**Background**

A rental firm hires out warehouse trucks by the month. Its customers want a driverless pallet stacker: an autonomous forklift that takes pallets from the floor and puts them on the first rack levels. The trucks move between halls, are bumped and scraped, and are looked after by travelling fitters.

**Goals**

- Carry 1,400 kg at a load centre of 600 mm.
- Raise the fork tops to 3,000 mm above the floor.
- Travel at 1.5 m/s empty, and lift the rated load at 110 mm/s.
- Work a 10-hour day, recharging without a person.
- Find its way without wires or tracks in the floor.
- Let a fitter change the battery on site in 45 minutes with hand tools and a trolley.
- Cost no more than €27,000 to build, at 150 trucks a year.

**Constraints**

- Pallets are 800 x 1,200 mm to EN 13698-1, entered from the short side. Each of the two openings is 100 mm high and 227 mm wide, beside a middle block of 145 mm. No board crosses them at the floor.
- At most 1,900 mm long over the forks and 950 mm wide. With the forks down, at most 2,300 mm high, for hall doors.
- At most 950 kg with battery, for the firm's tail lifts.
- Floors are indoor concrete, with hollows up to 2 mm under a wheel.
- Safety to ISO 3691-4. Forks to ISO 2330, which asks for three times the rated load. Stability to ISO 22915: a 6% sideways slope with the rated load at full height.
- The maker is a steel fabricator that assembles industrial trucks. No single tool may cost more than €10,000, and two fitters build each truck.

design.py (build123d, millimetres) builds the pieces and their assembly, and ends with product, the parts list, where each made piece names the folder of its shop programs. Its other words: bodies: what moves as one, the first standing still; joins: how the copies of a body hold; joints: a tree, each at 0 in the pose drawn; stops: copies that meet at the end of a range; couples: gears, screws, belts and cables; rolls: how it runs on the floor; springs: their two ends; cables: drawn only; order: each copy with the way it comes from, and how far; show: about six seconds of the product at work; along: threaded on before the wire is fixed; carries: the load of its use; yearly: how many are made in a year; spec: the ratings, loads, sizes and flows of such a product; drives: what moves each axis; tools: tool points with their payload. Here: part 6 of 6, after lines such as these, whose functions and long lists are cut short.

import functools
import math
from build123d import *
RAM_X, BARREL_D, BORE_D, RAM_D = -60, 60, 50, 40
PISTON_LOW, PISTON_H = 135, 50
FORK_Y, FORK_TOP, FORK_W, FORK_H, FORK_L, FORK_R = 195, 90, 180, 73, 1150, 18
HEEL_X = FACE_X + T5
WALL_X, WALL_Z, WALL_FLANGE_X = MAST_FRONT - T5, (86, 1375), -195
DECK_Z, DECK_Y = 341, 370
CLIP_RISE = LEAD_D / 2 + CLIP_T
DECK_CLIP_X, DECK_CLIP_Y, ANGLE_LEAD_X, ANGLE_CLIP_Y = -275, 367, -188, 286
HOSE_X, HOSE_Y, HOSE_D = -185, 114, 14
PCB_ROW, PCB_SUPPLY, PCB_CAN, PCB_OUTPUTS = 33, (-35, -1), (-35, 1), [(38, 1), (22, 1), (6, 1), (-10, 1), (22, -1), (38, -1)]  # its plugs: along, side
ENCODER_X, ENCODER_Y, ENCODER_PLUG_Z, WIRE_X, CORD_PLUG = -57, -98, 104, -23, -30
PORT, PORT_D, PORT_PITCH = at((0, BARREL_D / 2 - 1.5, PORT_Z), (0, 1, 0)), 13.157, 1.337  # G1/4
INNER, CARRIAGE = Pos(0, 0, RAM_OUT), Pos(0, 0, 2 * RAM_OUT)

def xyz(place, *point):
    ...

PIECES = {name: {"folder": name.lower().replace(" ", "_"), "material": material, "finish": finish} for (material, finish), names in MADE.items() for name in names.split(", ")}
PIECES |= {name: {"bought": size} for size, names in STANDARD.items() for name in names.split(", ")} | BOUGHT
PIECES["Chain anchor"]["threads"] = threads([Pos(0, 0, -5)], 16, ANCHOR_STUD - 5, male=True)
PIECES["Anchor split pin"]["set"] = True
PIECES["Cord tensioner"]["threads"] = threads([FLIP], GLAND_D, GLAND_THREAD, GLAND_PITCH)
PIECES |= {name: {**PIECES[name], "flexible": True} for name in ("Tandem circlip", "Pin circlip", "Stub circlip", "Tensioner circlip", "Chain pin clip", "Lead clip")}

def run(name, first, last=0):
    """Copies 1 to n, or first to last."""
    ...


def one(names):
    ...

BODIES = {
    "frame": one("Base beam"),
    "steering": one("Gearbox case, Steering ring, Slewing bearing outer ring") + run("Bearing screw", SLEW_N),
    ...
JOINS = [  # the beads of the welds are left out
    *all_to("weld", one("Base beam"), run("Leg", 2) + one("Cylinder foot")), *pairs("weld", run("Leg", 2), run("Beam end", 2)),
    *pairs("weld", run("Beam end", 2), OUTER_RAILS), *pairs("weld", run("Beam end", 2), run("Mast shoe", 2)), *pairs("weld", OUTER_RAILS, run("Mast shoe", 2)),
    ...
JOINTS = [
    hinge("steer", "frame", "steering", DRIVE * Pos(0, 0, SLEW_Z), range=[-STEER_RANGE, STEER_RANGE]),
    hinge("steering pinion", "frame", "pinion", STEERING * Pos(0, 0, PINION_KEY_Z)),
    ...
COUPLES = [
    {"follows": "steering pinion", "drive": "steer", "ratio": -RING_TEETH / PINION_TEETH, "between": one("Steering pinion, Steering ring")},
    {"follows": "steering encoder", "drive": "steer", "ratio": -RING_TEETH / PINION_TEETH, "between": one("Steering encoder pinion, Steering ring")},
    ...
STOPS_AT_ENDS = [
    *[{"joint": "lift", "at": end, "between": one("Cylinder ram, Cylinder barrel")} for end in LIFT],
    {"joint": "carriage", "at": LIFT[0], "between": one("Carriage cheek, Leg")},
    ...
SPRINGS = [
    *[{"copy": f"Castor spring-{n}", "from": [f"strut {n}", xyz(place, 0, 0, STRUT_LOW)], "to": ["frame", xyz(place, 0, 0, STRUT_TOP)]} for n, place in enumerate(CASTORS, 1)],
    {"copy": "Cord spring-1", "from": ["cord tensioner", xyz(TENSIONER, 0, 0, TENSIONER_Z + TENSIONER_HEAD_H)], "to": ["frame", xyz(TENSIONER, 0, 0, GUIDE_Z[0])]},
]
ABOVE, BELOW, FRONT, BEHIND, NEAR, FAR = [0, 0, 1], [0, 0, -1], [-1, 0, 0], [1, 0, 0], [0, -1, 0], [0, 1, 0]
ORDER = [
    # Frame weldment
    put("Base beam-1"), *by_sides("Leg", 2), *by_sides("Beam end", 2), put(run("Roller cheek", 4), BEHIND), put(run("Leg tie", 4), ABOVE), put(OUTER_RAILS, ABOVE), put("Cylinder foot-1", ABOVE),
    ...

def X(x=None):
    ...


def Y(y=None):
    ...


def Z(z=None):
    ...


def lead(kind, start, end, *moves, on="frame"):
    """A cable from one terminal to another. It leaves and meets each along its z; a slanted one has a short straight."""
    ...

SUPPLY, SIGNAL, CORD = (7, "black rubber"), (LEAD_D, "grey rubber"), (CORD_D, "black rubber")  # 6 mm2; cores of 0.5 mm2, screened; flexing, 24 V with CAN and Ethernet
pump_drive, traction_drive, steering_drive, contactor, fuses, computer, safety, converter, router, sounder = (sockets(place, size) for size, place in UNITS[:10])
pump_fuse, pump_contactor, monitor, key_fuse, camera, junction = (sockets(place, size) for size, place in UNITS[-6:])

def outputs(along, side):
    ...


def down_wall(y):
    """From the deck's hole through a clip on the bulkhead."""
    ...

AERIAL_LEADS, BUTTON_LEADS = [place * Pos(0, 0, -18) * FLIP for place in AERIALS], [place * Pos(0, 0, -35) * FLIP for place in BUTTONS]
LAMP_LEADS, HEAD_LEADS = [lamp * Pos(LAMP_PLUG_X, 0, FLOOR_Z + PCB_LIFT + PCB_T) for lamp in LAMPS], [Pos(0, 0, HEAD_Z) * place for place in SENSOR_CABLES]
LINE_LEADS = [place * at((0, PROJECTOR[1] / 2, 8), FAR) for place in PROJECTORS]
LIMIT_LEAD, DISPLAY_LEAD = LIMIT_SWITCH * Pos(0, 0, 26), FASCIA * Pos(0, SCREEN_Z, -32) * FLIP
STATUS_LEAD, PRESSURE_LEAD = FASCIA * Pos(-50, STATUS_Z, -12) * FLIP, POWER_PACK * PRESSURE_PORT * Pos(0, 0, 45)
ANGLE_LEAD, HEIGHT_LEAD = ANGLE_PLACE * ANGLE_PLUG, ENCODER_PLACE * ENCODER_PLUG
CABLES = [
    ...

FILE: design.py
    lead(SIGNAL, monitor(-10, -1), HEIGHT_LEAD, X(-218), Z(655), Y(6 - HOSE_Y), Z(385), X(HOSE_X), *down_wall(ENCODER_Y), (WALL_X - 18, ENCODER_Y, 130), Z()),
    lead(SIGNAL, monitor(-20, -1), ANGLE_LEAD, X(), Y(280), X(ANGLE_LEAD_X), Y(375), Z(315), (ANGLE_LEAD_X, 325, DECK_Z - CLIP_RISE), Y(260), (ANGLE_LEAD_X, 208, ANGLE_LEAD.position.Z), X()),
    # Outputs
    lead(SIGNAL, outputs(*PCB_OUTPUTS[1]), LINE_LEADS[1], Z(1199), X(-340), Y(), Z(1342), X()),
    lead(SIGNAL, outputs(*PCB_OUTPUTS[2]), LINE_LEADS[0], Z(1230), X(-340), Y(), Z(1342), X()),
    lead(SIGNAL, outputs(*PCB_OUTPUTS[3]), sounder(), Z(1199), X(-220), Y(), Z(1238), X()),
    lead(SIGNAL, outputs(*PCB_OUTPUTS[4]), LAMP_LEADS[0], Z(1220), Y(170), Z(1400), X(-300), Y(6), X(-262), Z(1790), X(), Y()),
    lead(SIGNAL, outputs(*PCB_OUTPUTS[5]), LAMP_LEADS[1], Z(1227), Y(177), Z(1407), X(-306), Y(6), X(-268), Z(1784), Y(), X()),
    lead(SIGNAL, outputs(*PCB_OUTPUTS[0]), STATUS_LEAD, Z(1360), Y(), X(-260), Z()),
    # Tower and aerials
    lead(SIGNAL, computer(-20, 1), BUTTON_LEADS[0], Z(1350), X(-263), Y(), Z()),
    lead(SIGNAL, computer(0, 1), BUTTON_LEADS[1], Z(1260), X(-256), Z()),
    lead(SIGNAL, computer(20, 1), BUTTON_LEADS[2], Z(1360), Y(), X(-263), Z()),
    lead(SIGNAL, computer(10, -1), DISPLAY_LEAD, Z(1360), Y(-40), X(-250), Y(), Z()),
    lead(SIGNAL, computer(-25, -1), HEAD_LEADS[0], Z(1340), X(-220), Y(-60), Z(1730), Y(-6), X(-260), Z(1769), X(), Y()),
    lead(SIGNAL, computer(30, -1), HEAD_LEADS[1], Z(1360), X(-220), Y(-50), Z(1720), Y(0), X(-256), Z(1769), X(), Y()),
    lead(SIGNAL, router(15, -1), AERIAL_LEADS[0], Z(1240), Y(200), X(-210), Z(1350), X(-150), Y(), X()),
    lead(SIGNAL, router(25, -1), AERIAL_LEADS[1], Z(1231), Y(), X(-220), Z(1340), X()),
]

PAYLOAD, LOAD_CENTRE = 1400, 600
product = {
    "name": "Driverless pallet stacker AGV",
    "yearly": 150,
    "pieces": PIECES,
    "bodies": BODIES,
    "joins": JOINS,
    "joints": JOINTS,
    "stops": STOPS_AT_ENDS,
    "springs": SPRINGS,
    "couples": COUPLES,
    "rolls": {"along": BEHIND, "driven_by": "traction",
              "wheels": [["traction", "Drive tyre-1"], *[[f"load roller {n}", f"Roller tyre-{n}"] for n in range(1, 5)], *[[f"castor wheel {n}", f"Castor wheel-{n}"] for n in range(1, 5)]]},
    "drives": [
        {"joint": "steer", "by": one("Steering motor stator, Steering motor rotor"), "rated": 200, "peak": 450, "speed": 90},  # 1.27 N m x 40 x 82 / 18, less losses
        {"joint": "traction", "by": one("Traction motor stator, Traction motor rotor"), "rated": 105, "peak": 260, "speed": 750, "brake": True, "with": "steer"},  # 4.8 N m x 24, less losses; 1.5 m/s
        {"joint": "lift", "by": one("Cylinder barrel, Cylinder ram"), "rated": 33000, "peak": 39000, "speed": 55, "brake": True},  # 170 and 200 bar, 6.5 l/min on a 50 mm bore; its brake is the check valve
    ],
    "tools": [{"on": "Fork-1", "at": xyz(CARRIAGE, HEEL_X + LOAD_CENTRE, 0, FORK_TOP), "payload_kg": PAYLOAD}],
    "carries": [{"on": run("Fork", 2), "newtons": round(9.81 * PAYLOAD)}],
    "cables": CABLES,
    "order": ORDER,
    "show": [
        {"light": True, "seconds": 0.3}, {"move": {"lift": 50}, "seconds": 0.6}, {"move": {"traction": -500}, "seconds": 1.2}, {"move": {"lift": -1000}, "seconds": 1.5},
        {"move": {"steer": 90}, "seconds": 0.7}, {"move": {"steer": 0}, "seconds": 0.6}, {"move": {"lift": 0}, "seconds": 1.3}, {"move": {"traction": 0}, "seconds": 1},
    ],
    "spec": {"size": [1718, 854, 3185], "grams": 850000, "volts": 24, "run_hours": 10,
             "flows": [{"of": "oil", "bar": 200, "in": xyz(Pos(RAM_X, 0) * PORT, 0, 0, 32), "out": [RAM_X, 0, PISTON_LOW + 10], "bore": 6}]},
}
